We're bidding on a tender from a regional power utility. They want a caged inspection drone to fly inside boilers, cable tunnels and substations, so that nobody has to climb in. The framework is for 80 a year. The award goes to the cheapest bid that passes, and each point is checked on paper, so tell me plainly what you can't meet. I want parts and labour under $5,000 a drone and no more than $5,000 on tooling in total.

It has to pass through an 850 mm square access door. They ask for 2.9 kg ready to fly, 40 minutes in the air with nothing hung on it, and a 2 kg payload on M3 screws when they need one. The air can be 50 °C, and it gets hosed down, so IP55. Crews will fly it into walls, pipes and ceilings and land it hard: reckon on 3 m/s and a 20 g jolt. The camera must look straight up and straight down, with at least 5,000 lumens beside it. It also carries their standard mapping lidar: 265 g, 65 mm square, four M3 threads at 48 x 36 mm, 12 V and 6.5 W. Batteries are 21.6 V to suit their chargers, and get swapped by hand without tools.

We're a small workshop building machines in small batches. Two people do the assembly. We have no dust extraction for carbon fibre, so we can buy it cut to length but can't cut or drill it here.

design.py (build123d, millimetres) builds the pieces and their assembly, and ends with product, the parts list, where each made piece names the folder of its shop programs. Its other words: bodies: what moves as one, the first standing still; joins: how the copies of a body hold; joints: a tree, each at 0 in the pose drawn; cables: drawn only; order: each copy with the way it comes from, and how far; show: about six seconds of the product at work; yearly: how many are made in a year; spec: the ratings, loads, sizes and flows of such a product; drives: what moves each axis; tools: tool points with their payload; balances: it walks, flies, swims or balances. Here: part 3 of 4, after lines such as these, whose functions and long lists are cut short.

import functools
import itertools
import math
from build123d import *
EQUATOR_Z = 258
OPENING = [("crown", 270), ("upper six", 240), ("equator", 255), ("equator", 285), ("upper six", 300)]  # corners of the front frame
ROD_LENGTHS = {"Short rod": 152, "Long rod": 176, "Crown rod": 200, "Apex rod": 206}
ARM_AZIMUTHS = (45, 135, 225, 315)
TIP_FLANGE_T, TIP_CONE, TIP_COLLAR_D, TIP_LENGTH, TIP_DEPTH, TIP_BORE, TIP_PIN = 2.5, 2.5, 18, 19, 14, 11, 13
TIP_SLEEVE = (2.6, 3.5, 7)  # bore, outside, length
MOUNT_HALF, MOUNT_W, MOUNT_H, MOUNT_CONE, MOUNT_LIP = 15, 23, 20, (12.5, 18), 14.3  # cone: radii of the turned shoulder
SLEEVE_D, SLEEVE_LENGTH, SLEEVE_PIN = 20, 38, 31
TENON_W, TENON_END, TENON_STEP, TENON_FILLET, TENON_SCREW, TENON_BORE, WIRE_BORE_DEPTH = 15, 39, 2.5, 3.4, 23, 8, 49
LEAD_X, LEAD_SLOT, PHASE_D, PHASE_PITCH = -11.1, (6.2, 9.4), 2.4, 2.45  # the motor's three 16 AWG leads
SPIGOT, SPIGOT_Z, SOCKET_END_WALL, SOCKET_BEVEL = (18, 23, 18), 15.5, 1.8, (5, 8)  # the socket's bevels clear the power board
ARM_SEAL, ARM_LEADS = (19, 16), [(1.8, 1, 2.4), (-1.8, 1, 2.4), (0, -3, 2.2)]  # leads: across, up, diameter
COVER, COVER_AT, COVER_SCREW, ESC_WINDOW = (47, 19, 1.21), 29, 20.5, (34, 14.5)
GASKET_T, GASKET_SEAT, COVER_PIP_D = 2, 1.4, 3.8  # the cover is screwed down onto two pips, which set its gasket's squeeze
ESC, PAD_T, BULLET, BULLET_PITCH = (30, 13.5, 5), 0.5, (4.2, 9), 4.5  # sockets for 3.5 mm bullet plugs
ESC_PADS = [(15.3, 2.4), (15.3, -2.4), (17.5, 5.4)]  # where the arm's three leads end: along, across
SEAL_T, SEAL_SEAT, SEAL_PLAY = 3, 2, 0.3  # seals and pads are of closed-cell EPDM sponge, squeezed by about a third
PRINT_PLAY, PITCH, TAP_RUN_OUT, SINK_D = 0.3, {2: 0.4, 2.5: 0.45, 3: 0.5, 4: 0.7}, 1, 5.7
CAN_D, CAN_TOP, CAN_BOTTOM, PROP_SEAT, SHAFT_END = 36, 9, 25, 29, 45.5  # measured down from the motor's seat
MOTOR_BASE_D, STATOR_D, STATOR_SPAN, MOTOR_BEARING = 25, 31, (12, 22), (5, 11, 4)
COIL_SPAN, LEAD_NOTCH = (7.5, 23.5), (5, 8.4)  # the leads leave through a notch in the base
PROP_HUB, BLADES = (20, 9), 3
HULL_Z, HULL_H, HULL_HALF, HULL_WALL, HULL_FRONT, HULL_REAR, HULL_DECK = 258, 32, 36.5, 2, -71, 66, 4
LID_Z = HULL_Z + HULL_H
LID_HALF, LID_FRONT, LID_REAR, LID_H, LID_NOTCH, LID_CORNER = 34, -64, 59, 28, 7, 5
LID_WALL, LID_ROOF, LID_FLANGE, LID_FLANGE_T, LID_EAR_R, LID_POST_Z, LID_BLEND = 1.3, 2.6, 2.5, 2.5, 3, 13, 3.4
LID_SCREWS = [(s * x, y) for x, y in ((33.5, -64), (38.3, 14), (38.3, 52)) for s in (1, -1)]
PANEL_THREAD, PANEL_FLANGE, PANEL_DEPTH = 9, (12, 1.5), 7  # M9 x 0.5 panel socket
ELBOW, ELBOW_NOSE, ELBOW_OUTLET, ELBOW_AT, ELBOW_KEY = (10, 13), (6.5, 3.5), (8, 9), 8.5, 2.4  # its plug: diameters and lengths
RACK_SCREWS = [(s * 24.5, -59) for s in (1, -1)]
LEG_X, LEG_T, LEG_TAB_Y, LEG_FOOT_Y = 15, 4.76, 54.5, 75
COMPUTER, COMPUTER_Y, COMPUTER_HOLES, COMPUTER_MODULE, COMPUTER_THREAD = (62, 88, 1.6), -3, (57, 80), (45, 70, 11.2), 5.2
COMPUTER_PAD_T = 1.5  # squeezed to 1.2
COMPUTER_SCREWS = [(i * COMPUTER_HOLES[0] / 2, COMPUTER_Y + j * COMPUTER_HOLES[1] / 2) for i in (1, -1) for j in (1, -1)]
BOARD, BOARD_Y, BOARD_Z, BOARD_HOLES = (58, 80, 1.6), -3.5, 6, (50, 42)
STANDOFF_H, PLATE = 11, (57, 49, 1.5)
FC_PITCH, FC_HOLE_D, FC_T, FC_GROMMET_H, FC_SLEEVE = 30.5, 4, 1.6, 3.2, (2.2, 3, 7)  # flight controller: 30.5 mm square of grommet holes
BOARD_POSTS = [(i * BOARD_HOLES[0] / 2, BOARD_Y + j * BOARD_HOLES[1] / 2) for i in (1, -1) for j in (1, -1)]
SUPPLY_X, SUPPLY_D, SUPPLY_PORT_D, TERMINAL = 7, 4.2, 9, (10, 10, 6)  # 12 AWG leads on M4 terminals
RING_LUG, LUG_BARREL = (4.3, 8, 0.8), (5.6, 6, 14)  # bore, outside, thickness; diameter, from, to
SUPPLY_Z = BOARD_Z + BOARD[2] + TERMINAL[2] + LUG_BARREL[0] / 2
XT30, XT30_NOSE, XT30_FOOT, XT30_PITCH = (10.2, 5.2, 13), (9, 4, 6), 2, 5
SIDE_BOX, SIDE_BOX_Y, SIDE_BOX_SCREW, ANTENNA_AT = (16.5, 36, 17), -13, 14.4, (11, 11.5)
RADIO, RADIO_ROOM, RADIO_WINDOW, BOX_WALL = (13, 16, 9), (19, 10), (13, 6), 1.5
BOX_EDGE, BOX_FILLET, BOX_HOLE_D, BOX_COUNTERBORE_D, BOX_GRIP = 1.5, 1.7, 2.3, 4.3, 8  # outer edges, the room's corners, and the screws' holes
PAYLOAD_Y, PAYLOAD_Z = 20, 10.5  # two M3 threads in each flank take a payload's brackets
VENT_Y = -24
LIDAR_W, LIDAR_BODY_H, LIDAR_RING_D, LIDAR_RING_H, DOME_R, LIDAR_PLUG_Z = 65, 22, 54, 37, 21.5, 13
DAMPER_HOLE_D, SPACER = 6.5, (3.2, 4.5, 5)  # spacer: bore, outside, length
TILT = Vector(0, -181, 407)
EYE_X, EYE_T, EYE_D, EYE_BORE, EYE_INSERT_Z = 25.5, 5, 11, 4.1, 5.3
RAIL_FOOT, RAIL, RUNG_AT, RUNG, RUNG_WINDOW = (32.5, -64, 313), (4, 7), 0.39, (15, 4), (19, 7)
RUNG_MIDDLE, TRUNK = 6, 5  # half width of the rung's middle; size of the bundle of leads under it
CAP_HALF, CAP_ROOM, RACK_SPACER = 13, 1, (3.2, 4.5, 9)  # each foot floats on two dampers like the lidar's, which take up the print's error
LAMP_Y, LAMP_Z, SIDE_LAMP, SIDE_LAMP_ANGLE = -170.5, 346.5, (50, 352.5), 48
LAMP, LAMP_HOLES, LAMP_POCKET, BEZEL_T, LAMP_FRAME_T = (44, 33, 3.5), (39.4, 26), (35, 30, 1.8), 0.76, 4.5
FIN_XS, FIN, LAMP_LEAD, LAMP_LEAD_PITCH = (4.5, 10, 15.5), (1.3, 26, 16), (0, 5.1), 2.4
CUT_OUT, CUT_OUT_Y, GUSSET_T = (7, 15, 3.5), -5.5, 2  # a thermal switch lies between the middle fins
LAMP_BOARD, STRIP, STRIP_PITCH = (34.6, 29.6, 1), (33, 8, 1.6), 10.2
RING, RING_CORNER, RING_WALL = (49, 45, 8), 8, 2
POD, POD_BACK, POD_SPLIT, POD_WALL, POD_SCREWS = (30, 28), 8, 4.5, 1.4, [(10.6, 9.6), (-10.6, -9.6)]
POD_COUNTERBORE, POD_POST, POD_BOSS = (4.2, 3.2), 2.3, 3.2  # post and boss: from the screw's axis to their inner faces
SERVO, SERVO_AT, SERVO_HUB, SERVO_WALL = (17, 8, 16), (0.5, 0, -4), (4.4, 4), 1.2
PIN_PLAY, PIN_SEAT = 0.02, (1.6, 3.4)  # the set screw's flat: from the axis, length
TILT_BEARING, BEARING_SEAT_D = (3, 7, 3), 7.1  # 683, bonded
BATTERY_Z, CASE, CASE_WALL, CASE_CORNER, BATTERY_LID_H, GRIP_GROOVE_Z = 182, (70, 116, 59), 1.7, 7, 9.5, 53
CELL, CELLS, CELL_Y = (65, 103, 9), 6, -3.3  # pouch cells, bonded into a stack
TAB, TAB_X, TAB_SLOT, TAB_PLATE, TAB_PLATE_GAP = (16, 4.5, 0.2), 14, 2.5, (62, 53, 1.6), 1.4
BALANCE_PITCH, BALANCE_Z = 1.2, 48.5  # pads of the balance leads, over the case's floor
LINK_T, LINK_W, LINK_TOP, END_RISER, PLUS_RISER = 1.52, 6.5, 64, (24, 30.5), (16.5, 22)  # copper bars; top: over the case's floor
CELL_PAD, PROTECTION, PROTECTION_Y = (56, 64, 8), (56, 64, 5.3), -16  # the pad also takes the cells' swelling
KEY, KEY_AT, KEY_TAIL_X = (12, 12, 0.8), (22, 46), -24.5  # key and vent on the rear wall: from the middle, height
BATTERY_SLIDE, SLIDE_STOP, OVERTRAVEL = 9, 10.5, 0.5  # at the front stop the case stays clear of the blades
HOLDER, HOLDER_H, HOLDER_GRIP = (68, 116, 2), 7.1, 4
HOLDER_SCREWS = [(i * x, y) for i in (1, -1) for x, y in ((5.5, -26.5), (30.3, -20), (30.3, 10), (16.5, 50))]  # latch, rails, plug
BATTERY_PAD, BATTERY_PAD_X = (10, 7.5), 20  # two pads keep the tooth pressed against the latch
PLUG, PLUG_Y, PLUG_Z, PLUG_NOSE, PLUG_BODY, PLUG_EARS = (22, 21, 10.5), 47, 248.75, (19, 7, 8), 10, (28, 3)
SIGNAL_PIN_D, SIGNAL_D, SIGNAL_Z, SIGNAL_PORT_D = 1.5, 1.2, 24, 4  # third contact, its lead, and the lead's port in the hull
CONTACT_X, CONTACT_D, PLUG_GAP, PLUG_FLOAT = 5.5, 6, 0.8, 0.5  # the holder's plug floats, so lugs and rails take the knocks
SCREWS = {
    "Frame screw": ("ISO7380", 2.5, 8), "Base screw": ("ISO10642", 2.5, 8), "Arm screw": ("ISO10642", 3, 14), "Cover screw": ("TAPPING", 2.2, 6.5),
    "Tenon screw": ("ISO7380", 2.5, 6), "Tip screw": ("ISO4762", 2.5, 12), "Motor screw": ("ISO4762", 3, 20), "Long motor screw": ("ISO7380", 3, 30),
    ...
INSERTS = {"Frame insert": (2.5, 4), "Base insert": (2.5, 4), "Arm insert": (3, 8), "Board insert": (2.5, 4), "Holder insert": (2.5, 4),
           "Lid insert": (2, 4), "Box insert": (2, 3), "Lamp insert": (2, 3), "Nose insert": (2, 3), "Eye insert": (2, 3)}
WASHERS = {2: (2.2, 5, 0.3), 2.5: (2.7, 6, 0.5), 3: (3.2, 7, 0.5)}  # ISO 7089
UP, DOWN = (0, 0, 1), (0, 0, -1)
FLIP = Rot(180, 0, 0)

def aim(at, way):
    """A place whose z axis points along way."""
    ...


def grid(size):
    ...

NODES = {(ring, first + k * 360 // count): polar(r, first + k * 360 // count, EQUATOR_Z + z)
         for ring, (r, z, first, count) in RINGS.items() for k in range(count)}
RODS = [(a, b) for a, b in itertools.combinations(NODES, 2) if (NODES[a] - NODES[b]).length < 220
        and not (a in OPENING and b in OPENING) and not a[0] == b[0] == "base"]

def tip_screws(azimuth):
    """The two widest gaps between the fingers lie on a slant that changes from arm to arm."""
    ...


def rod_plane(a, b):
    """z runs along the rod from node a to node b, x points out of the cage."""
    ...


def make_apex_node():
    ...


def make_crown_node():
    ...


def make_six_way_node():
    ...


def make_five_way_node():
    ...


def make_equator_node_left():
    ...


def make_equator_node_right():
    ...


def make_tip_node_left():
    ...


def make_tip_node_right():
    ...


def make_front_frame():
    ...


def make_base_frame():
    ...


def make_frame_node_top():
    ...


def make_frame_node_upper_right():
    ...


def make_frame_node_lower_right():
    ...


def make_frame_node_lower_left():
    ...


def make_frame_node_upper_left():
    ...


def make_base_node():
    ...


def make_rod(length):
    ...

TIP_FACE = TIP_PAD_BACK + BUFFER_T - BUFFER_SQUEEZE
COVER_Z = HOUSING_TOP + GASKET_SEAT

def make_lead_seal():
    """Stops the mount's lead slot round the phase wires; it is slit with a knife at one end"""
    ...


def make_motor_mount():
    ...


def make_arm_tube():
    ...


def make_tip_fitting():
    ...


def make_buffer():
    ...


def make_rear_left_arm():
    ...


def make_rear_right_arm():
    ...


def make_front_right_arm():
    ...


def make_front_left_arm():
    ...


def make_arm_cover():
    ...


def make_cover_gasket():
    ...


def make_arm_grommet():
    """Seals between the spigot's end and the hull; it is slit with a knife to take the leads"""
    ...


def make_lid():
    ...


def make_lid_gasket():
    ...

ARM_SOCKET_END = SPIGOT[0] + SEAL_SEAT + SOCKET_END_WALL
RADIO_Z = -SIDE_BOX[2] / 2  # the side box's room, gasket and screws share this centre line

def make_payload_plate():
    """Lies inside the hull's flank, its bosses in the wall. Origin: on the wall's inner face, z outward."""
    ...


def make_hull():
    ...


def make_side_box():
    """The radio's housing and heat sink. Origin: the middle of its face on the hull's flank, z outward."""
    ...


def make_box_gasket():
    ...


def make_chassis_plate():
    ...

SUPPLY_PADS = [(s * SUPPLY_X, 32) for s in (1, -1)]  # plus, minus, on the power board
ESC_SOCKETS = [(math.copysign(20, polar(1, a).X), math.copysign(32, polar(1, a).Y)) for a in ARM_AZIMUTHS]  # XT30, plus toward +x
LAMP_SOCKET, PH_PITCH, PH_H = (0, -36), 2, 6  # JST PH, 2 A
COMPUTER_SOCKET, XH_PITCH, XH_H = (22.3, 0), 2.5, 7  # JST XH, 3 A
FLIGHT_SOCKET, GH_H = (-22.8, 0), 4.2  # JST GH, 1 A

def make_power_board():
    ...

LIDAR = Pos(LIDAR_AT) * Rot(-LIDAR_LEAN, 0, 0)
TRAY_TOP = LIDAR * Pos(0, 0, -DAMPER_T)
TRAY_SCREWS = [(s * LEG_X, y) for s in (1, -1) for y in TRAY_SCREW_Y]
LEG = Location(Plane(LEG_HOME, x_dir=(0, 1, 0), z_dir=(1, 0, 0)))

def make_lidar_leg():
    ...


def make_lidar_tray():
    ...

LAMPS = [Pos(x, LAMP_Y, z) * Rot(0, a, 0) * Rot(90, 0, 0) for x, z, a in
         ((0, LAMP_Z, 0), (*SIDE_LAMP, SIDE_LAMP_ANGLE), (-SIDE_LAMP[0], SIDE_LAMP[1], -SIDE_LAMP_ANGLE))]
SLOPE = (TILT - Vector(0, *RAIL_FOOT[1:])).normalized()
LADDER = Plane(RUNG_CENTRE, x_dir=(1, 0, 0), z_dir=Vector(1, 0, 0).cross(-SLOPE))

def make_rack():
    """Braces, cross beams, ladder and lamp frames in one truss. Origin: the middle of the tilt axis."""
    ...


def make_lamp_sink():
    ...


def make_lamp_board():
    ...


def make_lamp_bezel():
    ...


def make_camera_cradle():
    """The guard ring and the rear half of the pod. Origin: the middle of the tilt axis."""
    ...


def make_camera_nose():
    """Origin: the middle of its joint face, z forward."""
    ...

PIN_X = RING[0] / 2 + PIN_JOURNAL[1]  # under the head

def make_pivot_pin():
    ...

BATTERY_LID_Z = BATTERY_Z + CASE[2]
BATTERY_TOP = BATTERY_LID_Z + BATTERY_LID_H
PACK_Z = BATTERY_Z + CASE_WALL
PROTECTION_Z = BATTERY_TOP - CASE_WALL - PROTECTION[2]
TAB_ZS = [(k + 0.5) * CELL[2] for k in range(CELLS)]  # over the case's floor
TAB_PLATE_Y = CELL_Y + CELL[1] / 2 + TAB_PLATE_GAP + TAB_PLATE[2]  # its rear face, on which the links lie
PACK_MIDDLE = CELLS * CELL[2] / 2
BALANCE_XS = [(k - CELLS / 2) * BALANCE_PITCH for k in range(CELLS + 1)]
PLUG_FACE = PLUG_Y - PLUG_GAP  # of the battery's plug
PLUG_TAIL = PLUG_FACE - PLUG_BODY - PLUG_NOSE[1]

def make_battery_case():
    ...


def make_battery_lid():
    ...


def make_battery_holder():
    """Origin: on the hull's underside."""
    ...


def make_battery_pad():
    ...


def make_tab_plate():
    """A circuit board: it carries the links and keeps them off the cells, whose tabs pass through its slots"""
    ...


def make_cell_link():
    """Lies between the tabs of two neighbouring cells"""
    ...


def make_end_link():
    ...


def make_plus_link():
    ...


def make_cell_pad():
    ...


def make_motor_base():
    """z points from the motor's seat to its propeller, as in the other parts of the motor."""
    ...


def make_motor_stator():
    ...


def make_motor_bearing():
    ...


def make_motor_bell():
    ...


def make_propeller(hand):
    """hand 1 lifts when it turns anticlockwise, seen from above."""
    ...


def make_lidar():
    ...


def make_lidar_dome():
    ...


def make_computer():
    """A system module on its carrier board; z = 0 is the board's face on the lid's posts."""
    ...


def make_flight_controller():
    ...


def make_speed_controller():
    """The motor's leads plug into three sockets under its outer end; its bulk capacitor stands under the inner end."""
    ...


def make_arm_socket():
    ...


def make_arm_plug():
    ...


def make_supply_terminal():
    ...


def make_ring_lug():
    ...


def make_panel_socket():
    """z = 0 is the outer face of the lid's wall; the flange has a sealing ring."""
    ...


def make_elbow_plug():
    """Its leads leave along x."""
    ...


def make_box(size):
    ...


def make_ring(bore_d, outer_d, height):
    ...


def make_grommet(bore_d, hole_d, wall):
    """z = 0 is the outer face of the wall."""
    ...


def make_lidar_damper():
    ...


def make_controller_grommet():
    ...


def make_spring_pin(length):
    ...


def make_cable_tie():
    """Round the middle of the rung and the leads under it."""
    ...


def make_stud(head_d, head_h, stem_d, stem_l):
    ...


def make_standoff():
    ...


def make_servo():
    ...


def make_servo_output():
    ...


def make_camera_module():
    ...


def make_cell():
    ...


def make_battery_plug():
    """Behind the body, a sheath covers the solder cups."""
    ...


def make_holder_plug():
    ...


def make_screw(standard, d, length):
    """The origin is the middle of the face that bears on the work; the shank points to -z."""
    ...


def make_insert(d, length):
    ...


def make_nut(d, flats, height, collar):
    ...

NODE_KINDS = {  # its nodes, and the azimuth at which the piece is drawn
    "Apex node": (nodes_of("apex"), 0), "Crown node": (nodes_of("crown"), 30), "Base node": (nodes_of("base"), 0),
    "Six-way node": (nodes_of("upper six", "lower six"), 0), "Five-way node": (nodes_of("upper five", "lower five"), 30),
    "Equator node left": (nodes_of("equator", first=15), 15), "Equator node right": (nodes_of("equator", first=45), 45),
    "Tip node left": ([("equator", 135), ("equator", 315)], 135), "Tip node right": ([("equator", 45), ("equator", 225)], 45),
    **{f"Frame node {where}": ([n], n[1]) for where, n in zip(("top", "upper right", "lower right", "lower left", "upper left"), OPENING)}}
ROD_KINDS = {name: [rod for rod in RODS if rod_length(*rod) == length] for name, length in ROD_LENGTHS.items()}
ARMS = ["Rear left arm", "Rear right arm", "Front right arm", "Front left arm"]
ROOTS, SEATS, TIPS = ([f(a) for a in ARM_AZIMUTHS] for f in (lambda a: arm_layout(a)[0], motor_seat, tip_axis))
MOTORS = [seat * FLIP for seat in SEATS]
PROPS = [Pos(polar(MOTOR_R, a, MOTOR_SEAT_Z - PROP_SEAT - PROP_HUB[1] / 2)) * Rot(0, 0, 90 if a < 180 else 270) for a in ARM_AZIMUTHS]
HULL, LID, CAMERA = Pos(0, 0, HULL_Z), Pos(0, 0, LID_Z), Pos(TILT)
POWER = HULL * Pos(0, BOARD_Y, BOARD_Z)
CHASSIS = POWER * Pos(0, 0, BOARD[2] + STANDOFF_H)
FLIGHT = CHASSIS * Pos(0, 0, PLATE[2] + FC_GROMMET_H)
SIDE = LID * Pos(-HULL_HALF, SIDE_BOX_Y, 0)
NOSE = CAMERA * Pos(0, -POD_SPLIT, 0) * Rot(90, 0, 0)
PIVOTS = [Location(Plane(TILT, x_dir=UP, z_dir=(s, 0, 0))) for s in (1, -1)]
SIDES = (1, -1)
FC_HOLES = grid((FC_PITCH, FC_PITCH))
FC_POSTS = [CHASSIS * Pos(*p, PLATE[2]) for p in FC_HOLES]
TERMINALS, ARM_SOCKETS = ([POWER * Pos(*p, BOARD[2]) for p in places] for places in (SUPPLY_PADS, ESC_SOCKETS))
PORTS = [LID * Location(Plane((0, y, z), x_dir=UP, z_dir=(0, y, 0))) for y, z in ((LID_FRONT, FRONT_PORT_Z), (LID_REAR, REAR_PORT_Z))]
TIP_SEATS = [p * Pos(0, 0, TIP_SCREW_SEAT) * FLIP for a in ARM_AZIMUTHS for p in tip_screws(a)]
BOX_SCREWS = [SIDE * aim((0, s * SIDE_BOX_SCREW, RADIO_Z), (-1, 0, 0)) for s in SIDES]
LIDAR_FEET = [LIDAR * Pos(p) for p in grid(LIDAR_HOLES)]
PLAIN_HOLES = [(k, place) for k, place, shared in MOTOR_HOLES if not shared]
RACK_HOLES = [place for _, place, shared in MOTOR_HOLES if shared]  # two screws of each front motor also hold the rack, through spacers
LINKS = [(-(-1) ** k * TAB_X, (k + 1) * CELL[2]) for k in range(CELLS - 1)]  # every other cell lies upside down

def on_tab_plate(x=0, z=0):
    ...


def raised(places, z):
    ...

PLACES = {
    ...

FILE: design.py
    "Tip sleeve": [p * Pos(0, 0, TIP_FACE) * FLIP for a in ARM_AZIMUTHS for p in tip_screws(a)],
    "Tip washer": TIP_SEATS, "Tip screw": raised(TIP_SEATS, WASHERS[2.5][2]),
    "Motor base": MOTORS, "Motor stator": MOTORS, "Motor bell": MOTORS,
    "Motor bearing": [m * Pos(0, 0, z) for m in MOTORS for z in (2, 23 - MOTOR_BEARING[2])],
    "Motor screw": [place for _, place in PLAIN_HOLES], "Rack spacer": RACK_HOLES, "Rack damper": raised(RACK_HOLES, RACK_SPACER[2]),
    "Rack washer": raised(RACK_HOLES, RACK_SPACER[2]), "Long motor screw": raised(RACK_HOLES, RACK_SPACER[2] + WASHERS[3][2]),
    "Propeller CCW": PROPS[0::2], "Propeller CW": PROPS[1::2], "Propeller nut": raised(MOTORS, PROP_SEAT + PROP_HUB[1]),
    "Hull": [HULL], "Lid": [LID], "Lid gasket": [LID * Pos(0, 0, -GASKET_SEAT)],
    "Lid insert": [LID * Pos(p) for p in LID_SCREWS], "Lid screw": [LID * Pos(*p, LID_FLANGE_T) for p in LID_SCREWS],
    "Panel socket": PORTS, "Socket nut": [p * FLIP for p in raised(PORTS, -LID_WALL)], "Elbow plug": PORTS,
    "Payload plate": [HULL * Location(Plane((s * (HULL_HALF - HULL_WALL), 0, PAYLOAD_Z), x_dir=(0, s, 0), z_dir=(s, 0, 0))) for s in SIDES],
    "Supply grommet": [HULL * aim((s * SUPPLY_X, HULL_REAR, SUPPLY_Z), (0, 1, 0)) for s in SIDES],
    "Signal grommet": [HULL * aim((0, HULL_REAR, SIGNAL_Z), (0, 1, 0))],
    "Vent": [HULL * aim((HULL_HALF, VENT_Y, HULL_H - 9), (1, 0, 0)), aim((KEY_AT[0], CASE[1] / 2, BATTERY_Z + KEY_AT[1]), (0, 1, 0))],
    "Computer": [LID * Pos(0, COMPUTER_Y, LID_POST_Z)], "Computer pad": [LID * Pos(0, COMPUTER_Y, LID_POST_Z + COMPUTER_MODULE[2])],
    "Computer screw": [LID * Pos(*p, LID_POST_Z - COMPUTER[2]) * FLIP for p in COMPUTER_SCREWS],
    "Power board": [POWER], "Board insert": [HULL * Pos(*p, BOARD_Z) for p in BOARD_POSTS],
    "Supply terminal": TERMINALS, "Ring lug": raised(TERMINALS, TERMINAL[2]), "Terminal screw": raised(TERMINALS, TERMINAL[2] + RING_LUG[2]),
    "Arm socket": ARM_SOCKETS, "Arm plug": raised(ARM_SOCKETS, XT30_FOOT),
    "Standoff": [HULL * Pos(*p, BOARD_Z + BOARD[2]) for p in BOARD_POSTS],
    "Chassis plate": [CHASSIS], "Plate screw": [CHASSIS * Pos(*p, PLATE[2]) for p in grid(BOARD_HOLES)],
    "Flight controller": [FLIGHT], "Controller sleeve": FC_POSTS, "Controller grommet": raised(FC_POSTS, FC_SLEEVE[2]), "Controller washer": raised(FC_POSTS, FC_SLEEVE[2]),
    "Controller screw": [CHASSIS * Pos(p) * FLIP for p in FC_HOLES], "Controller nut": raised(FC_POSTS, FC_SLEEVE[2] + WASHERS[2][2]),
    "Box gasket": [SIDE * Pos(-GASKET_SEAT, 0, RADIO_Z) * Location(Plane.YZ)],
    "Side box": [SIDE * Location(Plane((0, 0, RADIO_Z), x_dir=(0, -1, 0), z_dir=(-1, 0, 0)))],
    "Radio": [SIDE * Pos(BOX_WALL - SIDE_BOX[0] + RADIO[0] / 2, 0, RADIO_Z - RADIO[2] / 2)],
    "Antenna": [SIDE * Pos(-ANTENNA_AT[0], s * ANTENNA_AT[1], 0) for s in SIDES], "Box insert": BOX_SCREWS, "Box screw": raised(BOX_SCREWS, BOX_GRIP),
    "Lidar leg": [Pos(s * LEG_X, 0, 0) * LEG for s in SIDES], "Leg screw": [LID * Pos(s * LEG_X, LEG_TAB_Y, LID_H + 2.5) for s in SIDES],
    "Foot screw": [LID * Pos(s * LEG_X, LEG_FOOT_Y, -HULL_DECK) * FLIP for s in SIDES],
    "Lidar tray": [TRAY_TOP], "Tray screw": [TRAY_TOP * Pos(p) for p in TRAY_SCREWS], "Lidar": [LIDAR], "Lidar dome": [LIDAR * Pos(0, 0, LIDAR_RING_H)],
    "Lidar damper": LIDAR_FEET, "Lidar spacer": raised(LIDAR_FEET, -SPACER[2]),
    "Lidar washer": [p * FLIP for p in raised(LIDAR_FEET, -SPACER[2])], "Lidar screw": [p * FLIP for p in raised(LIDAR_FEET, -SPACER[2] - WASHERS[3][2])],
    "Cable tie": [LADDER.location], "Rack": [CAMERA], "Rack screw": [LID * Pos(*p, LID_H + 2.5) for p in RACK_SCREWS],
    "Lamp sink": LAMPS, "Lamp board": raised(LAMPS, LAMP[2] - LAMP_POCKET[2]), "Lamp bezel": raised(LAMPS, LAMP[2]),
    "LED strip": [lamp * Pos(0, k * STRIP_PITCH, LAMP[2] - LAMP_POCKET[2] + LAMP_BOARD[2]) for lamp in LAMPS for k in (-1, 0, 1)],
    "Thermal switch": [lamp * Pos(0, CUT_OUT_Y) * FLIP for lamp in LAMPS],
    "Lamp insert": [lamp * Pos(p) for lamp in LAMPS for p in grid(LAMP_HOLES)],
    "Lamp screw": [lamp * Pos(*p, LAMP[2] + BEZEL_T) for lamp in LAMPS for p in grid(LAMP_HOLES)],
    "Camera cradle": [CAMERA], "Camera nose": [NOSE], "Camera module": [NOSE * Pos(0, 0, 9)],
    "Nose insert": [NOSE * Pos(p) * FLIP for p in POD_SCREWS], "Nose screw": [NOSE * Pos(*p, POD_COUNTERBORE[1] - POD_SPLIT - POD_BACK) * FLIP for p in POD_SCREWS],
    "Tilt servo": [CAMERA], "Servo output": [CAMERA], "Pivot pin": raised(PIVOTS, PIN_X),

    "Bearing outer ring": raised(PIVOTS, RING[0] / 2 - TILT_BEARING[2]), "Bearing inner ring": raised(PIVOTS, RING[0] / 2 - TILT_BEARING[2]),
    "Eye insert": [CAMERA * Pos(s * (EYE_X + EYE_T / 2), 0, EYE_INSERT_Z) for s in SIDES],
    "Set screw": [CAMERA * Pos(s * (EYE_X + EYE_T / 2), 0, PIN_SEAT[0] + SCREWS["Set screw"][2]) for s in SIDES],
    "Battery holder": [HULL], "Holder plug": [Pos(0, PLUG_Y, PLUG_Z)], "Battery plug": [Pos(0, PLUG_FACE, PLUG_Z)],
    "Battery pad": [Pos(s * BATTERY_PAD_X, CASE[1] / 2 + SEAL_SEAT, BATTERY_TOP - BATTERY_LID_H / 2) * Location(Plane.XZ) for s in SIDES],
    "Holder insert": [HULL * Pos(p) * FLIP for p in HOLDER_SCREWS], "Holder screw": [HULL * Pos(*p, -HOLDER_GRIP) * FLIP for p in HOLDER_SCREWS],
    "Battery case": [Pos(0, 0, BATTERY_Z)], "Battery lid": [Pos(0, 0, BATTERY_LID_Z)],
    "Power key": [Pos(-KEY_AT[0], CASE[1] / 2, BATTERY_Z + KEY_AT[1]) * Rot(-90, 0, 0)],
    "Cell": [Pos(0, CELL_Y, PACK_Z + z) * Rot(0, 180 * (k % 2), 0) for k, z in enumerate(TAB_ZS)],
    "Tab plate": [Location(Plane((0, TAB_PLATE_Y - TAB_PLATE[2], PACK_Z + PACK_MIDDLE), x_dir=(-1, 0, 0), z_dir=(0, 1, 0)))],
    "Cell link": [on_tab_plate(*link) for link in LINKS], "End link": [on_tab_plate()], "Plus link": [on_tab_plate()],
    "Cell pad": [Pos(0, PROTECTION_Y, PROTECTION_Z - CELL_PAD[2])], "Protection board": [Pos(0, PROTECTION_Y, PROTECTION_Z)],
}


def copies(name, piece):
    return [place * piece for place in PLACES[name]]


if __name__ == "__main__":
    assembly = Compound(children=[
        *copies("Hull", make_hull()),  # Hull
        *copies("Lid", make_lid()),  # Lid
        *copies("Lid gasket", make_lid_gasket()),  # Lid gasket
        *copies("Power board", make_power_board()),  # Power board
        *copies("Chassis plate", make_chassis_plate()),  # Chassis plate
        *copies("Side box", make_side_box()),  # Side box
        *copies("Box gasket", make_box_gasket()),  # Box gasket
        *copies("Rear left arm", make_rear_left_arm()),  # Rear left arm
        *copies("Rear right arm", make_rear_right_arm()),  # Rear right arm
        *copies("Front right arm", make_front_right_arm()),  # Front right arm
        *copies("Front left arm", make_front_left_arm()),  # Front left arm
        *copies("Arm cover", make_arm_cover()),  # Arm cover
        *copies("Cover gasket", make_cover_gasket()),  # Cover gasket
        *copies("Arm grommet", make_arm_grommet()),  # Arm grommet
        *copies("Lead seal", make_lead_seal()),  # Lead seal
        *copies("Motor mount", make_motor_mount()),  # Motor mount
        *copies("Arm tube", make_arm_tube()),  # Arm tube
        *copies("Tip fitting", make_tip_fitting()),  # Tip fitting
        *copies("Buffer", make_buffer()),  # Buffer
        *copies("Lidar leg", make_lidar_leg()),  # Lidar leg
        *copies("Lidar tray", make_lidar_tray()),  # Lidar tray
        *copies("Rack", make_rack()),  # Rack
        *copies("Lamp sink", make_lamp_sink()),  # Lamp sink
        *copies("Lamp board", make_lamp_board()),  # Lamp board
        *copies("Lamp bezel", make_lamp_bezel()),  # Lamp bezel
        *copies("Camera cradle", make_camera_cradle()),  # Camera cradle
        *copies("Camera nose", make_camera_nose()),  # Camera nose
        *copies("Pivot pin", make_pivot_pin()),  # Pivot pin
        *copies("Battery holder", make_battery_holder()),  # Battery holder
        *copies("Battery case", make_battery_case()),  # Battery case
        *copies("Battery lid", make_battery_lid()),  # Battery lid
        *copies("Cell link", make_cell_link()),  # Cell link
        *copies("End link", make_end_link()),  # End link
        *copies("Plus link", make_plus_link()),  # Plus link
        *copies("Tab plate", make_tab_plate()),  # Tab plate
        *copies("Battery pad", make_battery_pad()),  # Battery pad
        *copies("Cell pad", make_cell_pad()),  # Cell pad
        *copies("Apex node", make_apex_node()),  # Apex node
        *copies("Crown node", make_crown_node()),  # Crown node
        *copies("Six-way node", make_six_way_node()),  # Six-way node
        *copies("Five-way node", make_five_way_node()),  # Five-way node
        *copies("Equator node left", make_equator_node_left()),  # Equator node left
        *copies("Equator node right", make_equator_node_right()),  # Equator node right
        *copies("Tip node left", make_tip_node_left()),  # Tip node left
        *copies("Tip node right", make_tip_node_right()),  # Tip node right
        *copies("Frame node top", make_frame_node_top()),  # Frame node top
        *copies("Frame node upper right", make_frame_node_upper_right()),  # Frame node upper right
        *copies("Frame node upper left", make_frame_node_upper_left()),  # Frame node upper left
        *copies("Frame node lower right", make_frame_node_lower_right()),  # Frame node lower right
        *copies("Frame node lower left", make_frame_node_lower_left()),  # Frame node lower left
        *copies("Base node", make_base_node()),  # Base node
        *copies("Front frame", make_front_frame()),  # Front frame
        *copies("Base frame", make_base_frame()),  # Base frame
        *copies("Short rod", make_rod(ROD_LENGTHS["Short rod"])),  # Short rod
        *copies("Long rod", make_rod(ROD_LENGTHS["Long rod"])),  # Long rod
        *copies("Crown rod", make_rod(ROD_LENGTHS["Crown rod"])),  # Crown rod
        *copies("Apex rod", make_rod(ROD_LENGTHS["Apex rod"])),  # Apex rod
        *copies("Motor base", make_motor_base()),  # Motor base
        *copies("Motor stator", make_motor_stator()),  # Motor stator
        *copies("Motor bearing", make_motor_bearing()),  # Motor bearing
        *copies("Motor bell", make_motor_bell()),  # Motor bell
        *copies("Lidar", make_lidar()),  # Lidar
        *copies("Lidar dome", make_lidar_dome()),  # Lidar dome
        *copies("Computer", make_computer()),  # Computer
        *copies("Flight controller", make_flight_controller()),  # Flight controller
        *copies("Standoff", make_standoff()),  # Standoff
        *copies("Servo output", make_servo_output()),  # Servo output
        *copies("Camera module", make_camera_module()),  # Camera module
        *copies("Cell", make_cell()),  # Cell
        *copies("Battery plug", make_battery_plug()),  # Battery plug
        *copies("Holder plug", make_holder_plug()),  # Holder plug
        *copies("Propeller CCW", make_propeller(1)),  # Propeller CCW
        *copies("Propeller CW", make_propeller(-1)),  # Propeller CW
        *copies("Tilt servo", make_servo()),  # Tilt servo
        *copies("Speed controller", make_speed_controller()),  # Speed controller
        *copies("Arm socket", make_arm_socket()),  # Arm socket
        *copies("Arm plug", make_arm_plug()),  # Arm plug
        *copies("Supply terminal", make_supply_terminal()),  # Supply terminal
        *copies("Ring lug", make_ring_lug()),  # Ring lug
        *copies("Panel socket", make_panel_socket()),  # Panel socket
        *copies("Socket nut", make_nut(PANEL_THREAD, 11, 2, 0)),  # Socket nut
        *copies("Elbow plug", make_elbow_plug()),  # Elbow plug
        *copies("Controller pad", make_box((*ESC[:2], PAD_T))),  # Controller pad
        *copies("Computer pad", make_box((*COMPUTER_MODULE[:2], COMPUTER_PAD_T))),  # Computer pad
        *copies("Radio", make_box(RADIO)),  # Radio
        *copies("Antenna", make_stud(6, 5, 3.9, 2.4)),  # Antenna
        *copies("Vent", make_stud(6.5, 2, 3.8, 2)),  # Vent
        *copies("Protection board", make_box(PROTECTION)),  # Protection board
        *copies("LED strip", make_box(STRIP)),  # LED strip
        *copies("Thermal switch", make_box(CUT_OUT)),  # Thermal switch
        *copies("Power key", make_box(KEY)),  # Power key
        *copies("Bearing outer ring", make_ring(4.4, *TILT_BEARING[1:])),  # Bearing outer ring
        *copies("Bearing inner ring", make_ring(TILT_BEARING[0], 4.3, TILT_BEARING[2])),  # Bearing inner ring
        *copies("Controller grommet", make_controller_grommet()),  # Controller grommet
        *copies("Controller sleeve", make_ring(*FC_SLEEVE)),  # Controller sleeve
        *copies("Controller washer", make_ring(*WASHERS[2])),  # Controller washer
        *copies("Lidar damper", make_lidar_damper()),  # Lidar damper
        *copies("Lidar spacer", make_ring(*SPACER)),  # Lidar spacer
        *copies("Lidar washer", make_ring(*WASHERS[3])),  # Lidar washer
        *copies("Rack spacer", make_ring(*RACK_SPACER)),  # Rack spacer
        *copies("Rack damper", make_lidar_damper()),  # Rack damper
        *copies("Rack washer", make_ring(*WASHERS[3])),  # Rack washer
        *copies("Tip sleeve", make_ring(*TIP_SLEEVE)),  # Tip sleeve
        *copies("Tip washer", make_ring(*WASHERS[2.5])),  # Tip washer
        *copies("Cable tie", make_cable_tie()),  # Cable tie
        *copies("Supply grommet", make_grommet(SUPPLY_D - 0.2, SUPPLY_PORT_D, HULL_WALL)),  # Supply grommet
        *copies("Signal grommet", make_grommet(SIGNAL_D - 0.2, SIGNAL_PORT_D, HULL_WALL)),  # Signal grommet
        *copies("Sleeve pin", make_spring_pin(SLEEVE_D)),  # Sleeve pin
        *copies("Collar pin", make_spring_pin(TIP_COLLAR_D)),  # Collar pin
        *copies("Propeller nut", make_nut(5, 8, 4.7, 1.5)),  # Propeller nut
        *copies("Controller nut", make_nut(2, 4, 1.6, 0.6)),  # Controller nut
        *copies("Frame screw", make_screw(*SCREWS["Frame screw"])),  # Frame screw
        *copies("Base screw", make_screw(*SCREWS["Base screw"])),  # Base screw
        *copies("Arm screw", make_screw(*SCREWS["Arm screw"])),  # Arm screw
        *copies("Cover screw", make_screw(*SCREWS["Cover screw"])),  # Cover screw
        *copies("Tenon screw", make_screw(*SCREWS["Tenon screw"])),  # Tenon screw
        *copies("Tip screw", make_screw(*SCREWS["Tip screw"])),  # Tip screw
        *copies("Motor screw", make_screw(*SCREWS["Motor screw"])),  # Motor screw
        *copies("Long motor screw", make_screw(*SCREWS["Long motor screw"])),  # Long motor screw
        *copies("Lid screw", make_screw(*SCREWS["Lid screw"])),  # Lid screw
        *copies("Computer screw", make_screw(*SCREWS["Computer screw"])),  # Computer screw
        *copies("Plate screw", make_screw(*SCREWS["Plate screw"])),  # Plate screw
        *copies("Controller screw", make_screw(*SCREWS["Controller screw"])),  # Controller screw
        *copies("Box screw", make_screw(*SCREWS["Box screw"])),  # Box screw
        *copies("Leg screw", make_screw(*SCREWS["Leg screw"])),  # Leg screw
        *copies("Foot screw", make_screw(*SCREWS["Foot screw"])),  # Foot screw
        *copies("Tray screw", make_screw(*SCREWS["Tray screw"])),  # Tray screw
        *copies("Lidar screw", make_screw(*SCREWS["Lidar screw"])),  # Lidar screw
        *copies("Rack screw", make_screw(*SCREWS["Rack screw"])),  # Rack screw
        *copies("Lamp screw", make_screw(*SCREWS["Lamp screw"])),  # Lamp screw
        *copies("Nose screw", make_screw(*SCREWS["Nose screw"])),  # Nose screw
        *copies("Set screw", make_screw(*SCREWS["Set screw"])),  # Set screw
        *copies("Holder screw", make_screw(*SCREWS["Holder screw"])),  # Holder screw
        *copies("Terminal screw", make_screw(*SCREWS["Terminal screw"])),  # Terminal screw
        *copies("Frame insert", make_insert(*INSERTS["Frame insert"])),  # Frame insert
        *copies("Base insert", make_insert(*INSERTS["Base insert"])),  # Base insert
        *copies("Arm insert", make_insert(*INSERTS["Arm insert"])),  # Arm insert
        *copies("Lid insert", make_insert(*INSERTS["Lid insert"])),  # Lid insert
        *copies("Board insert", make_insert(*INSERTS["Board insert"])),  # Board insert
        *copies("Box insert", make_insert(*INSERTS["Box insert"])),  # Box insert
        *copies("Lamp insert", make_insert(*INSERTS["Lamp insert"])),  # Lamp insert
        *copies("Nose insert", make_insert(*INSERTS["Nose insert"])),  # Nose insert
        *copies("Eye insert", make_insert(*INSERTS["Eye insert"])),  # Eye insert
        *copies("Holder insert", make_insert(*INSERTS["Holder insert"])),  # Holder insert
        *copies("Payload plate", make_payload_plate()),  # Payload plate
    ])


# ================================================================ joins and order of assembly
def named(name, which=slice(None)):
    return [f"{name}-{k + 1}" for k in range(len(PLACES[name]))][which]


def share(name, k, parts):
    """The copies that belong to the k-th of several like sub-assemblies."""
    each = len(PLACES[name]) // parts
    return named(name, slice(k * each, (k + 1) * each))


def vector(v):
    return [round(c, 4) for c in Vector(v)]


def axis_of(copy):
    name, _, k = copy.rpartition("-")
    return Plane(PLACES[name][int(k) - 1]).z_dir


def put(names, way=UP, travel=60):
    return {"put": [names] if isinstance(names, str) else names, "from": vector(way), "travel": travel}


def drive(names, travel=14, sense=1):
    """Each copy comes along its own axis; those that come the same way share a step."""
    ways = {}
    for copy in names:
        ways.setdefault(tuple(vector(axis_of(copy) * sense)), []).append(copy)
    return [put(group, way, travel) for way, group in ways.items()]


def aside(name, steps, way, travel=60):
    return [{"group": name, "steps": steps}, put("@" + name, way, travel)]


def pairs(firsts, seconds, how):
    """Joins each of the first copies to its share of the second ones."""
    return [[copy, seconds[k * len(seconds) // len(firsts)], how] for k, copy in enumerate(firsts)]


NODE_COPY = {n: f"{name}-{k + 1}" for name, (nodes, _) in NODE_KINDS.items() for k, n in enumerate(nodes)}
ROD_COPY = {rod: f"{name}-{k + 1}" for name, rods in ROD_KINDS.items() for k, rod in enumerate(rods)}
ARM_COPIES = [f"{name}-1" for name in ARMS]
PROP_COPIES = ["Propeller CCW-1", "Propeller CW-1", "Propeller CCW-2", "Propeller CW-2"]
ROTORS = ["rear left", "rear right", "front right", "front left"]


def arm_steps(k):
    """An arm is finished on the bench, its motor plugged in before the cover is shut."""
    along, outward, tube = Plane(ROOTS[k]).x_dir, Plane(SEATS[k]).x_dir, -Plane(TIPS[k]).z_dir
    own = lambda name: share(name, k, 4)
    motor = [c for name in ("Motor base", "Motor stator", "Motor bearing", "Motor bell") for c in own(name)]
    screws = [copy for copy, (arm_k, _) in zip(named("Motor screw"), PLAIN_HOLES) if arm_k == k]
    cover = [put(own("Arm cover")), put(own("Controller pad"), DOWN, 10), put(own("Speed controller"), DOWN, 10)]
    steps = [put(ARM_COPIES[k]), *drive(own("Arm insert")), put(own("Motor mount"), outward, 30), *drive(own("Tenon screw")),
             put(own("Arm tube"), tube, 40), *drive(own("Sleeve pin"), 22), put(own("Tip fitting"), tube, 20), *drive(own("Collar pin"), 22),
             *drive(own("Lead seal")), put(motor, DOWN, 20), *drive(screws, 28),
             put(own("Cover gasket"), UP, 12), *aside(f"cover {k + 1}", cover, UP, 24), *drive(own("Cover screw") + own("Arm grommet"))]
    return [*aside(f"arm {k + 1}", steps, along, 25), *drive(own("Arm screw"), 16)]


def lamp_steps(k):
    own = lambda name: share(name, k, 3)
    board = [put(own("Lamp board")), *drive(own("LED strip"))]
    steps = [put(own("Lamp sink")), *drive(own("Thermal switch"), 20), *aside(f"lamp board {k + 1}", board, (0, -1, 0), 10)]
    return [*aside(f"lamp {k + 1}", steps, (0, -1, 0), 24), *drive(own("Lamp bezel")), *drive(own("Lamp screw"))]


def cage_steps():
    """From the arm tips outward: a node goes onto the end of one rod, and its other rods snap in sideways, from outside. Each bay is rigid dry, and is bonded afterwards."""
    done = [("equator", a) for a in ARM_AZIMUTHS]
    steps = []
    for k, node in enumerate(done):
        steps += [put(share("Buffer", k, 4), -Plane(TIPS[k]).z_dir, 10), put(NODE_COPY[node], -Plane(TIPS[k]).z_dir, 20),
                  *[step for name in ("Tip sleeve", "Tip washer", "Tip screw") for step in drive(share(name, k, 4), 16)]]
    while len(done) < len(NODES):
        reach = lambda n: [rod for rod in RODS if n in rod and (rod[0] in done or rod[1] in done)]
        node = min((n for n in NODES if n not in done and reach(n)), key=lambda n: abs(NODES[n].Z - EQUATOR_Z))
        first, *others = reach(node)
        way = (NODES[node] * 2 - NODES[first[0]] - NODES[first[1]]).normalized()
        steps += [put(ROD_COPY[first], way, 20), put(NODE_COPY[node], way, 20)]
        steps += [put(ROD_COPY[rod], rod_plane(*rod).x_dir, 20) for rod in others]
        done.append(node)
    return [*steps, *drive(named("Frame insert") + named("Base insert")), *drive(named("Front frame"), 30), *drive(named("Frame screw")),
            put("Base frame-1", DOWN, 20), *drive(named("Base screw"))]


POWER_STEPS = [put("Power board-1"), put(named("Supply terminal") + named("Arm socket"), UP, 10)]
GYRO_STEPS = [put("Flight controller-1"), *drive(named("Controller grommet")), *drive(named("Controller sleeve"))]
FLIGHT_STEPS = [put("Chassis plate-1"), *drive(named("Controller screw")), *aside("gyro", GYRO_STEPS, UP, 15), *drive(named("Controller washer")), *drive(named("Controller nut"))]
LID_STEPS = [put("Lid-1"), *drive(named("Panel socket")), *drive(named("Socket nut"), 8), put("Computer pad-1", DOWN), put("Computer-1", DOWN), *drive(named("Computer screw"), 25)]
HOLDER_STEPS = [put("Battery holder-1"), put("Holder plug-1", UP, 20), *drive(named("Battery pad"), 6)]
LIDAR_STEPS = [put("Lidar tray-1"), *drive(named("Lidar damper")), *drive(named("Lidar spacer")),
               *[step for k in range(2) for step in (put(f"Lidar leg-{k + 1}", -axis_of("Lidar tray-1"), 20), *drive(share("Tray screw", k, 2)))],
               *drive(["Lidar-1", "Lidar dome-1"]), *drive(named("Lidar washer")), *drive(named("Lidar screw"), 30)]
BOX_STEPS = [put("Side box-1"), put("Radio-1", (1, 0, 0), 20), *drive(named("Box gasket")), *drive(named("Antenna"))]
NOSE_STEPS = [put("Camera nose-1"), *drive(named("Nose insert")), put("Camera module-1", (0, 1, 0), 25)]
CAMERA_STEPS = [put("Camera cradle-1"), *[put([f"Bearing outer ring-{k}", f"Bearing inner ring-{k}"], (s, 0, 0), 8) for k, s in enumerate(SIDES, 1)],
                put(["Tilt servo-1", "Servo output-1"], (0, -1, 0), 20)]
RACK_STEPS = [put("Rack-1"), *drive(named("Lamp insert") + named("Eye insert") + named("Rack damper")), *[step for k in range(3) for step in lamp_steps(k)],
              *aside("camera", CAMERA_STEPS, (0, -1, 0), 40), *drive(named("Pivot pin"), 25), *drive(named("Set screw")),  # the servo's hub is still in sight
              *aside("nose", NOSE_STEPS, (0, -1, 0), 20), *drive(named("Nose screw"))]
PACK_STEPS = [*[put(cell, UP, 12) for cell in named("Cell")], put("Tab plate-1", (0, 1, 0), 10), put([*named("Cell link"), "End link-1", "Plus link-1"], (0, 1, 0), 10)]
BATTERY_STEPS = [put("Battery case-1"), *drive(["Power key-1", "Vent-2"]), *aside("pack", PACK_STEPS, UP, 65), put("Cell pad-1"),
                 *aside("battery lid", [put("Battery lid-1"), put("Protection board-1", DOWN, 15), put("Battery plug-1", UP, 15)], UP, 15)]
HULL_FITTINGS = [c for name in ("Lid insert", "Board insert", "Holder insert", "Box insert", "Supply grommet", "Signal grommet") for c in named(name)]
ORDER = [  # all that plugs in inside the body does so before the lid goes on; lidar and rack plug into the lid from outside
    put("Hull-1"), *drive([*HULL_FITTINGS, "Vent-1"], 30),
    *[{"put": [plate], "path": [[-9 * s, 0, 0], [0, 0, 120]]} for plate, s in zip(named("Payload plate"), SIDES)],  # down through the opening, then outward
    *[step for k in range(4) for step in arm_steps(k)],
    *aside("holder", HOLDER_STEPS, DOWN), *drive(named("Holder screw")),
    *aside("power board", POWER_STEPS, UP), *drive(named("Standoff"), 35), *drive(named("Arm plug") + named("Ring lug"), 30), *drive(named("Terminal screw"), 25),
    *aside("flight controller", FLIGHT_STEPS, UP), *drive(named("Plate screw"), 25),
    *aside("side box", BOX_STEPS, (-1, 0, 0), 20), *drive(named("Box screw"), 22),
    put("Lid gasket-1"), *aside("lid", LID_STEPS, UP), *drive(named("Lid screw"), 35),
    *aside("lidar", LIDAR_STEPS, UP), *drive(named("Leg screw") + named("Foot screw")),
    *aside("rack", RACK_STEPS, UP), *drive(named("Rack screw"), 10), *[step for name in ("Rack spacer", "Rack washer", "Long motor screw") for step in drive(named(name), 32)],
    *drive(named("Elbow plug"), 6), {"put": ["Cable tie-1"], "in_place": "tied"},
    put(PROP_COPIES, DOWN, 25), *drive(named("Propeller nut")),
    *cage_steps(),
    {"group": "battery", "steps": BATTERY_STEPS}, {"put": ["@battery"], "path": [[0, -BATTERY_SLIDE, 0], [0, 0, -260]]}]

JOINS = [
    *[[ROD_COPY[rod], NODE_COPY[node], "glue"] for rod in RODS for node in rod],
    *pairs(named("Frame insert"), [NODE_COPY[n] for n in OPENING], "press"), *pairs(named("Base insert"), named("Base node"), "press"),
    *pairs(named("Arm insert"), ARM_COPIES, "press"), *pairs(named("Motor mount"), ARM_COPIES, "glue"),  # epoxy fills the tenon's play
    *pairs(named("Lamp insert") + named("Eye insert"), ["Rack-1"], "press"), *pairs(named("Nose insert"), ["Camera nose-1"], "press"),
    *pairs(named("Payload plate"), ["Hull-1"], "glue"),  # the epoxy also seals them to the wall
    *pairs(HULL_FITTINGS, ["Hull-1"], "press"), *pairs(named("Vent"), ["Hull-1", "Battery case-1"], "glue"),
    *pairs(named("Supply terminal") + named("Arm socket"), ["Power board-1"], "solder"), *pairs(named("Thermal switch"), named("Lamp sink"), "glue"),
    *pairs(named("Arm tube"), named("Motor mount"), "glue"), *pairs(named("Arm tube"), named("Tip fitting"), "glue"),
    *pairs(named("Sleeve pin"), named("Motor mount"), "press"), *pairs(named("Collar pin"), named("Tip fitting"), "press"),
    *pairs(named("Controller pad"), named("Arm cover"), "glue"), *pairs(named("Speed controller"), named("Controller pad"), "glue"),
    ["Computer pad-1", "Lid-1", "glue"], ["Radio-1", "Side box-1", "glue"], *pairs(named("Antenna"), ["Side box-1"], "glue"),  # the radio with heat-conducting epoxy
    *pairs(named("LED strip"), named("Lamp board"), "solder"), *pairs(named("Lamp board"), named("Lamp sink"), "glue"),
    ["Cable tie-1", "Rack-1", "tie"], ["Camera module-1", "Camera nose-1", "glue"], ["Tilt servo-1", "Camera cradle-1", "glue"],
    *pairs(named("Bearing outer ring"), ["Camera cradle-1"], "glue"),
    *pairs(named("Bearing inner ring"), named("Pivot pin"), "glue"),  # pins: weak retaining compound, which lets them be drawn
    *pairs(named("Cell"), ["Battery case-1", *named("Cell", slice(-1))], "glue"),
    *[[f"Cell link-{k}", f"Cell-{k + j}", "solder"] for k in range(1, CELLS) for j in (0, 1)], ["End link-1", "Cell-1", "solder"], ["Plus link-1", f"Cell-{CELLS}", "solder"],
    *pairs([*named("Cell link"), "End link-1", "Plus link-1"], ["Tab plate-1"], "solder"),
    ["Battery lid-1", "Battery case-1", "glue"], ["Protection board-1", "Battery lid-1", "glue"], ["Cell pad-1", "Protection board-1", "glue"],
    ["Power key-1", "Battery case-1", "glue"], ["Battery plug-1", "Battery lid-1", "glue"],  # potted in its seat
    *pairs(named("Battery pad"), ["Battery holder-1"], "glue"), ["Battery lid-1", "Battery holder-1", "snap"]]


# ================================================================ cables
def cable(d, colour, *points):
    """Points are (place, direction) on the airframe, or (body, place, direction)."""
    through = [[p[0] if len(p) == 3 else "airframe", vector(p[-2]), vector(Vector(p[-1]).normalized())] for p in points]
    return {"d": d, "finish": f"{colour} rubber", "through": through}


def on(place, at, way):
    return (place * Pos(at)).position, (place * Pos(way)).position - place.position


def on_board(xy, z=0):
    return (POWER * Pos(*xy, BOARD[2] + z)).position


def arm_cables(k):
    root, seat, out, back = ROOTS[k], SEATS[k], (1, 0, 0), (-1, 0, 0)
    esc_z, bend, mouth = COVER_Z - PAD_T - ESC[2], 7.4, -ARM_SOCKET_END
    x, y = (math.copysign(1, c) for c in ESC_SOCKETS[k])
    through = lambda t, z, pad: [on(root, (mouth, t, z), out), on(root, (pad[0] - esc_z + z, t, z), out), on(root, (*pad, esc_z), UP)]
    found = []
    for pole, colour in ((1, "red"), (-1, "black")):  # from the XT30 plug over and down to the passage
        lead = 0 if pole * y < 0 else 1
        t, up, d = ARM_LEADS[lead]
        start = on_board((ESC_SOCKETS[k][0] + pole * XT30_PITCH / 2, ESC_SOCKETS[k][1]), XT30_FOOT + XT30[2])
        drop = on(root, (mouth - bend, t, SPIGOT_Z + up + bend), DOWN)
        run = Vector(drop[0].X - start.X, drop[0].Y - start.Y)
        found.append(cable(d, colour, (start, UP), (drop[0] - run, UP), (drop[0] - run / 2 + Vector(0, 0, run.length / 2), run), drop,
                           *through(t, SPIGOT_Z + up, ESC_PADS[lead])))
    t, up, d = ARM_LEADS[2]
    found.append(cable(d, "white", on(FLIGHT, (4 * x, 18.5 * y, 3.2), (0, y, 0)), on(FLIGHT, (11.5 * x, 34 * y, -1), (0.25 * x, y, -1)),
                       *through(t, SPIGOT_Z + up, ESC_PADS[2])))
    socket, z, run = COVER_AT + ESC[0] / 2 - BULLET[1], esc_z + 0.2 - BULLET[0] / 2, MOUNT_H / 2 + 1.3
    for j in (-1, 0, 1):  # the hairpin is slack for lifting the cover
        wide, close = j * BULLET_PITCH, j * PHASE_PITCH
        found.append(cable(PHASE_D, "black", on(root, (socket, wide, z), back), on(root, (socket - bend, wide, z - bend), DOWN), on(root, (socket, wide, z - 2 * bend), out),
                           on(root, (70, close, 18), out), on(seat, (-TENON_END, close, run), out), on(seat, (LEAD_X - bend, close, run), out),
                           on(seat, (LEAD_X, close, run - bend), DOWN), on(seat, (LEAD_X, 0.8 * close, -COIL_SPAN[0]), DOWN)))
    return found


def supply_cables():
    z, tail, rearward, forward, found = HULL_Z + SUPPLY_Z, PLUG_Y + PLUG[1], (0, 1, 0), (0, -1, 0), []
    edge, board_z, links = PROTECTION_Y + PROTECTION[1] / 2, PROTECTION_Z + 3, TAB_PLATE_Y + LINK_T / 2
    for (x, y), riser, colour in zip(SUPPLY_PADS, (PLUS_RISER, END_RISER), ("red", "black")):
        contact, loop = math.copysign(CONTACT_X, x), (z - PLUG_Z) / 2
        found += [cable(SUPPLY_D, colour, ((x, BOARD_Y + y + LUG_BARREL[2], z), rearward), ((x, tail, z), rearward),
                        (((x + contact) / 2, tail + loop, z - loop), DOWN), ((contact, tail, PLUG_Z), forward)),
                  cable(SUPPLY_D, colour, ((contact, edge, board_z), rearward), ((contact, PLUG_TAIL, PLUG_Z), rearward)),
                  cable(SUPPLY_D, colour, ((sum(riser) / 2, TAB_PLATE_Y, board_z), forward), ((sum(riser) / 2 - 1.5 * (x < 0), edge, board_z), forward))]
    port = HULL_Z + SIGNAL_Z
    bow = (port - PLUG_Z) / 2
    found += [cable(SIGNAL_D, "white", ((0, edge, board_z), rearward), ((0, PLUG_TAIL, PLUG_Z), rearward)),  # the pack's heat warning
              cable(SIGNAL_D, "white", on(FLIGHT, (0, 18.5, 3.2), rearward), ((0, HULL_REAR - 6, port), rearward), ((0, tail, port), rearward),
                    ((0, tail + bow, port - bow), DOWN), ((0, tail, PLUG_Z), forward))]
    over = PACK_Z + CELLS * CELL[2] + 1.6

    def thin(x, *start):
        """Up behind the stack, and over it to the protection board."""
        return cable(0.9, "white", *start, ((x, links, over - 3), UP), ((x, links - 3, over), forward),
                     ((x, PLUG_TAIL - 3, over), forward), ((x, edge, PROTECTION_Z + 0.6), forward))

    key_z = BATTERY_Z + KEY_AT[1]
    return [*found, *[thin(x, ((x, TAB_PLATE_Y + 0.5, PACK_Z + BALANCE_Z), UP)) for x in BALANCE_XS],
            thin(KEY_TAIL_X, ((KEY_TAIL_X, CASE[1] / 2, key_z), forward), ((KEY_TAIL_X, links, key_z + CASE[1] / 2 - links), UP))]

def nose_cables():
    """Two cores a lamp and the camera's six-core lead leave the front plug and follow the middle of the rack."""
    forward, found, behind = (0, -1, 0), [], LAMP_Y + FIN[2] + 2
    outlet = (PORTS[0] * Pos(ELBOW_OUTLET[1], 0, ELBOW_AT)).position

    def trunk(x, z):
        return [(outlet + Vector(x, z, 0), UP), (outlet + Vector(x, -4.5 + 0.6 * z, 9.5 + 0.8 * z), SLOPE),
                *[(LADDER.from_local_coords((x, y, z - (RUNG[1] + TRUNK) / 2)), SLOPE) for y in (RUNG[0] / 2 + 1, 0)]]

    for lamp, (middle, z) in zip(LAMPS, ((1.25, -1.25), (1.25, 1.25), (-1.25, -1.25))):
        side, floor = math.copysign(1, lamp.position.X), LAMP[2] - LAMP_POCKET[2]
        plus, minus = ((s * LAMP_LEAD_PITCH / 2, LAMP_LEAD[1]) for s in (-1, 1))
        for colour, at, x in (("red", (0, CUT_OUT_Y - 3, -CUT_OUT[2]), middle - 0.62 * side), ("black", (*minus, floor), middle + 0.62 * side)):
            end = (lamp * Pos(at)).position
            across = [((x, behind + 7, end.Z), forward), ((x + side * 7, behind, end.Z), (side, 0, 0)), ((end.X - side * 4.5, behind, end.Z), (side, 0, 0)),
                      ((end.X, behind - 4.5, end.Z), forward)] if lamp is not LAMPS[0] else [((end.X, behind, end.Z), forward)]
            found.append(cable(1.2, colour, *trunk(x, z), *across, (end, forward)))
        found.append(cable(1.2, "red", on(lamp, (plus[0], plus[1] - 7.6, -CUT_OUT[2]), DOWN), on(lamp, (plus[0], plus[1] - 3.8, -CUT_OUT[2] - 3.8), (0, 1, 0)),
                           on(lamp, (*plus, -CUT_OUT[2]), UP), on(lamp, (*plus, floor), UP)))  # from the thermal switch to the board
    found.append(cable(2.4, "black", *trunk(-1.25, 1.25), (LADDER.from_local_coords((-1.25, -RUNG[0] / 2 - 4, -3.25)), SLOPE),
                       (TILT + Vector(0, 47, -32), UP), (TILT + Vector(0, 52, 0), UP), (TILT + Vector(0, 36, 16), forward),  # slack for looking straight down
                       ("camera", TILT + Vector(0, POD_BACK + 2, 7), forward), ("camera", TILT + Vector(0, -POD_SPLIT - 1, 6.2), forward)))
    servo_top = SERVO_AT[2] + SERVO[2] / 2
    for x, colour in ((3.2, "brown"), (4, "red"), (4.8, "orange")):  # the servo plugs into the back of the camera module
        found.append(cable(0.7, colour, ("camera", TILT + Vector(x, -3.1, servo_top), UP), ("camera", TILT + Vector(x, -POD_SPLIT - 1, servo_top + 2.4), forward)))
    return found


def body_cables():
    """Each lead between hull and lid has a loop, so that it is plugged with the lid held open."""
    rearward, forward, out = (0, 1, 0), (0, -1, 0), (1, 0, 0)
    under, fc, high = LID_Z + LID_POST_Z - COMPUTER[2] - 2.2, FLIGHT.position, LID_Z + 5
    front, rear = ((port * Pos(0, 0, -PANEL_DEPTH)).position for port in PORTS)
    plug, way = on(LIDAR, (0, -LIDAR_W / 2 - 8, LIDAR_PLUG_Z), forward)
    outlet = (PORTS[1] * Pos(ELBOW_OUTLET[1], 0, ELBOW_AT)).position
    arc = (plug.Y - outlet.Y) / (1 + way.Z)
    found = [cable(3.6, "black", (plug, way), ((0, outlet.Y, plug.Z - arc * way.Z), DOWN), (outlet, DOWN)),
             cable(3.6, "black", (rear, forward), ((0, COMPUTER_Y + 38.5, under), forward)),
             cable(2.4, "black", (front + Vector(-2, 0, -3.1), rearward), ((-2, COMPUTER_Y - 38.5, under), rearward))]
    for k in range(6):  # the lamps' cores
        x, r, pin = 1.3 * (k // 2), 3.8 + 1.3 * (k % 2), on_board((LAMP_SOCKET[0] + (k - 2.5) * PH_PITCH, LAMP_SOCKET[1]), PH_H)
        found.append(cable(1.2, ("red", "black")[k % 2], (front + Vector(x, 0, r - 3.8), rearward), (front + Vector(x, r, -3.8), DOWN),
                           (pin + Vector(0, -15.2, 0), DOWN), (pin + Vector(0, -11.4, -3.8), rearward), (pin + Vector(0, -7.6, 0), UP),
                           (pin + Vector(0, -7.6, 6), UP), (pin + Vector(0, -3.8, 9.8), rearward), (pin + Vector(0, 0, 6), DOWN), (pin, DOWN)))
    for side, colour in ((-1, "red"), (1, "black")):  # 12 V
        pin, r = on_board((COMPUTER_SOCKET[0], COMPUTER_SOCKET[1] + side * XH_PITCH / 2), XH_H), 6 + 0.75 * side
        x = pin.X + 0.75 * side
        found.append(cable(1.4, colour, (pin, UP), ((x, pin.Y, high - 5), UP), ((x, pin.Y - 5, high), forward), ((x, -16, high), forward), ((x - r, -16 - r, high), (-1, 0, 0)),
                           ((x - 2 * r, -16, high), rearward), ((16 - 0.75 * side, COMPUTER_Y + 33.5, under), rearward)))
    five, (video, control) = on_board(FLIGHT_SOCKET, GH_H), (on(SIDE, (BOX_WALL - SIDE_BOX[0] + RADIO[0], y, RADIO_Z + z), out) for y, z in ((-4, 0), (4, 1.5)))
    return [
        *found,
        *[cable(1.1, "black", on(SIDE, (-ANTENNA_AT[0], s * RADIO[1] / 2, -5.9), (0, s, 0)), on(SIDE, (-ANTENNA_AT[0], s * ANTENNA_AT[1], -2.4), UP)) for s in SIDES],
        cable(1.6, "grey", (five + Vector(-1, 0, 0), UP), (five + Vector(-1, 0, 9.5), UP), (fc + Vector(-18.5, 0, 3), out)),
        cable(1.6, "grey", control, (fc + Vector(-18.5, -4.5, 3), out)),
        cable(1.6, "grey", (fc + Vector(18.5, 4.5, 3), out), (fc + Vector(27, 13, 7), rearward), (fc + Vector(20, 22, 9), (-1, 0, 0)), (fc + Vector(14, 15, 9), forward),
              (fc + Vector(15, -17, 9), forward), ((16, COMPUTER_Y - 33.5, under), forward)),
        cable(2, "grey", video, (video[0] + Vector(5, 0, 0), out), ((-26, -10, LID_Z - 1), (0, 1, 0.7)), ((-26, 10, high), rearward), ((-19, 17, high), out),
              ((-12, 10, high), forward), ((-16, COMPUTER_Y - 33.5, under), forward))]


# Rails:
#   21.6 V (18 to 25.2)  six 120 A cells -> copper links -> protection board -> battery plug -> 12 AWG -> M4 terminals -> power board -> XT30, 16 AWG ->
#                        four 45 A speed controllers, each with its bulk capacitor -> bullet plugs, three 16 AWG phases a motor.
#                        21 A hovering; 44 A with the greatest load (53 A at 18 V), of which the cells turn 25 W into heat;
#                        111 A for seconds with all four rotors at their peak. The flight controller keeps the sum under 115 A; the protection board trips at 150 A
#   21.6 V, 7 A fuse     feeds the three converters of the power board, through its current shunt
#   15 V, 3 A            converter -> front socket -> a thermal switch a lamp, which opens at 85 C -> three LED strips -> a transistor a lamp,
#                        which the flight controller pulses to dim or aim the light
#   12 V, 3 A            converter -> computer, whose carrier passes 12 V to the lidar and 5 V to the camera and tilt servo
#   5 V, 3 A             converter -> flight controller, whose lead also brings the battery's voltage and the auxiliary current -> radio
# Signals: one white lead from the flight controller to each speed controller (throttle out; speed and current back); a serial lead to the computer;
#   the pilot's commands from the radio to the flight controller; video from the computer to the radio.
#   The pack's heat warning goes from the protection board through the plug's third contact to the flight controller, and on by radio to the pilot.
# Start: the rotors start only at the pilot's command by radio, never when the battery is plugged in or its key is pressed.
# Stop: the battery's plug is dead until its key is pressed, and the key cuts it again; its lamp shows which. The radio's stop command goes straight to the
#   flight controller, and the speed controllers shut down without its pulses. There are no brakes.
# Heat: a speed controller and its capacitor lose 2.8 W with the greatest load, and its cover, in the rotor's intake, then stands 50 K over the air.
# Silicone fills the lead holes of lamps and camera, and the camera pod's seam; it isn't drawn
CABLES = [*supply_cables(), *[c for k in range(4) for c in arm_cables(k)], *nose_cables(), *body_cables()]


# ================================================================ the product
def made(name, material, finish, **more):
    return {name: {"folder": name.lower().replace(" ", "_").replace("-", "_"), "material": material, "finish": finish, **more}}


def bought(name, finish, material, grams, **more):
    return {"bought": name, "finish": finish, "material": material, "grams": grams, **more}


def thread(d, at, way, length, male=False):
    return {"male": male, "d": d, "pitch": {**PITCH, 5: 0.8, PANEL_THREAD: 0.5}[d], "from": vector(at), "to": vector(Vector(at) + Vector(way) * length)}


LAMINATE = "phenolic laminate"
ALUMINIUM, SHEET = "aluminium 6061-T6", "aluminium 5052-H32"
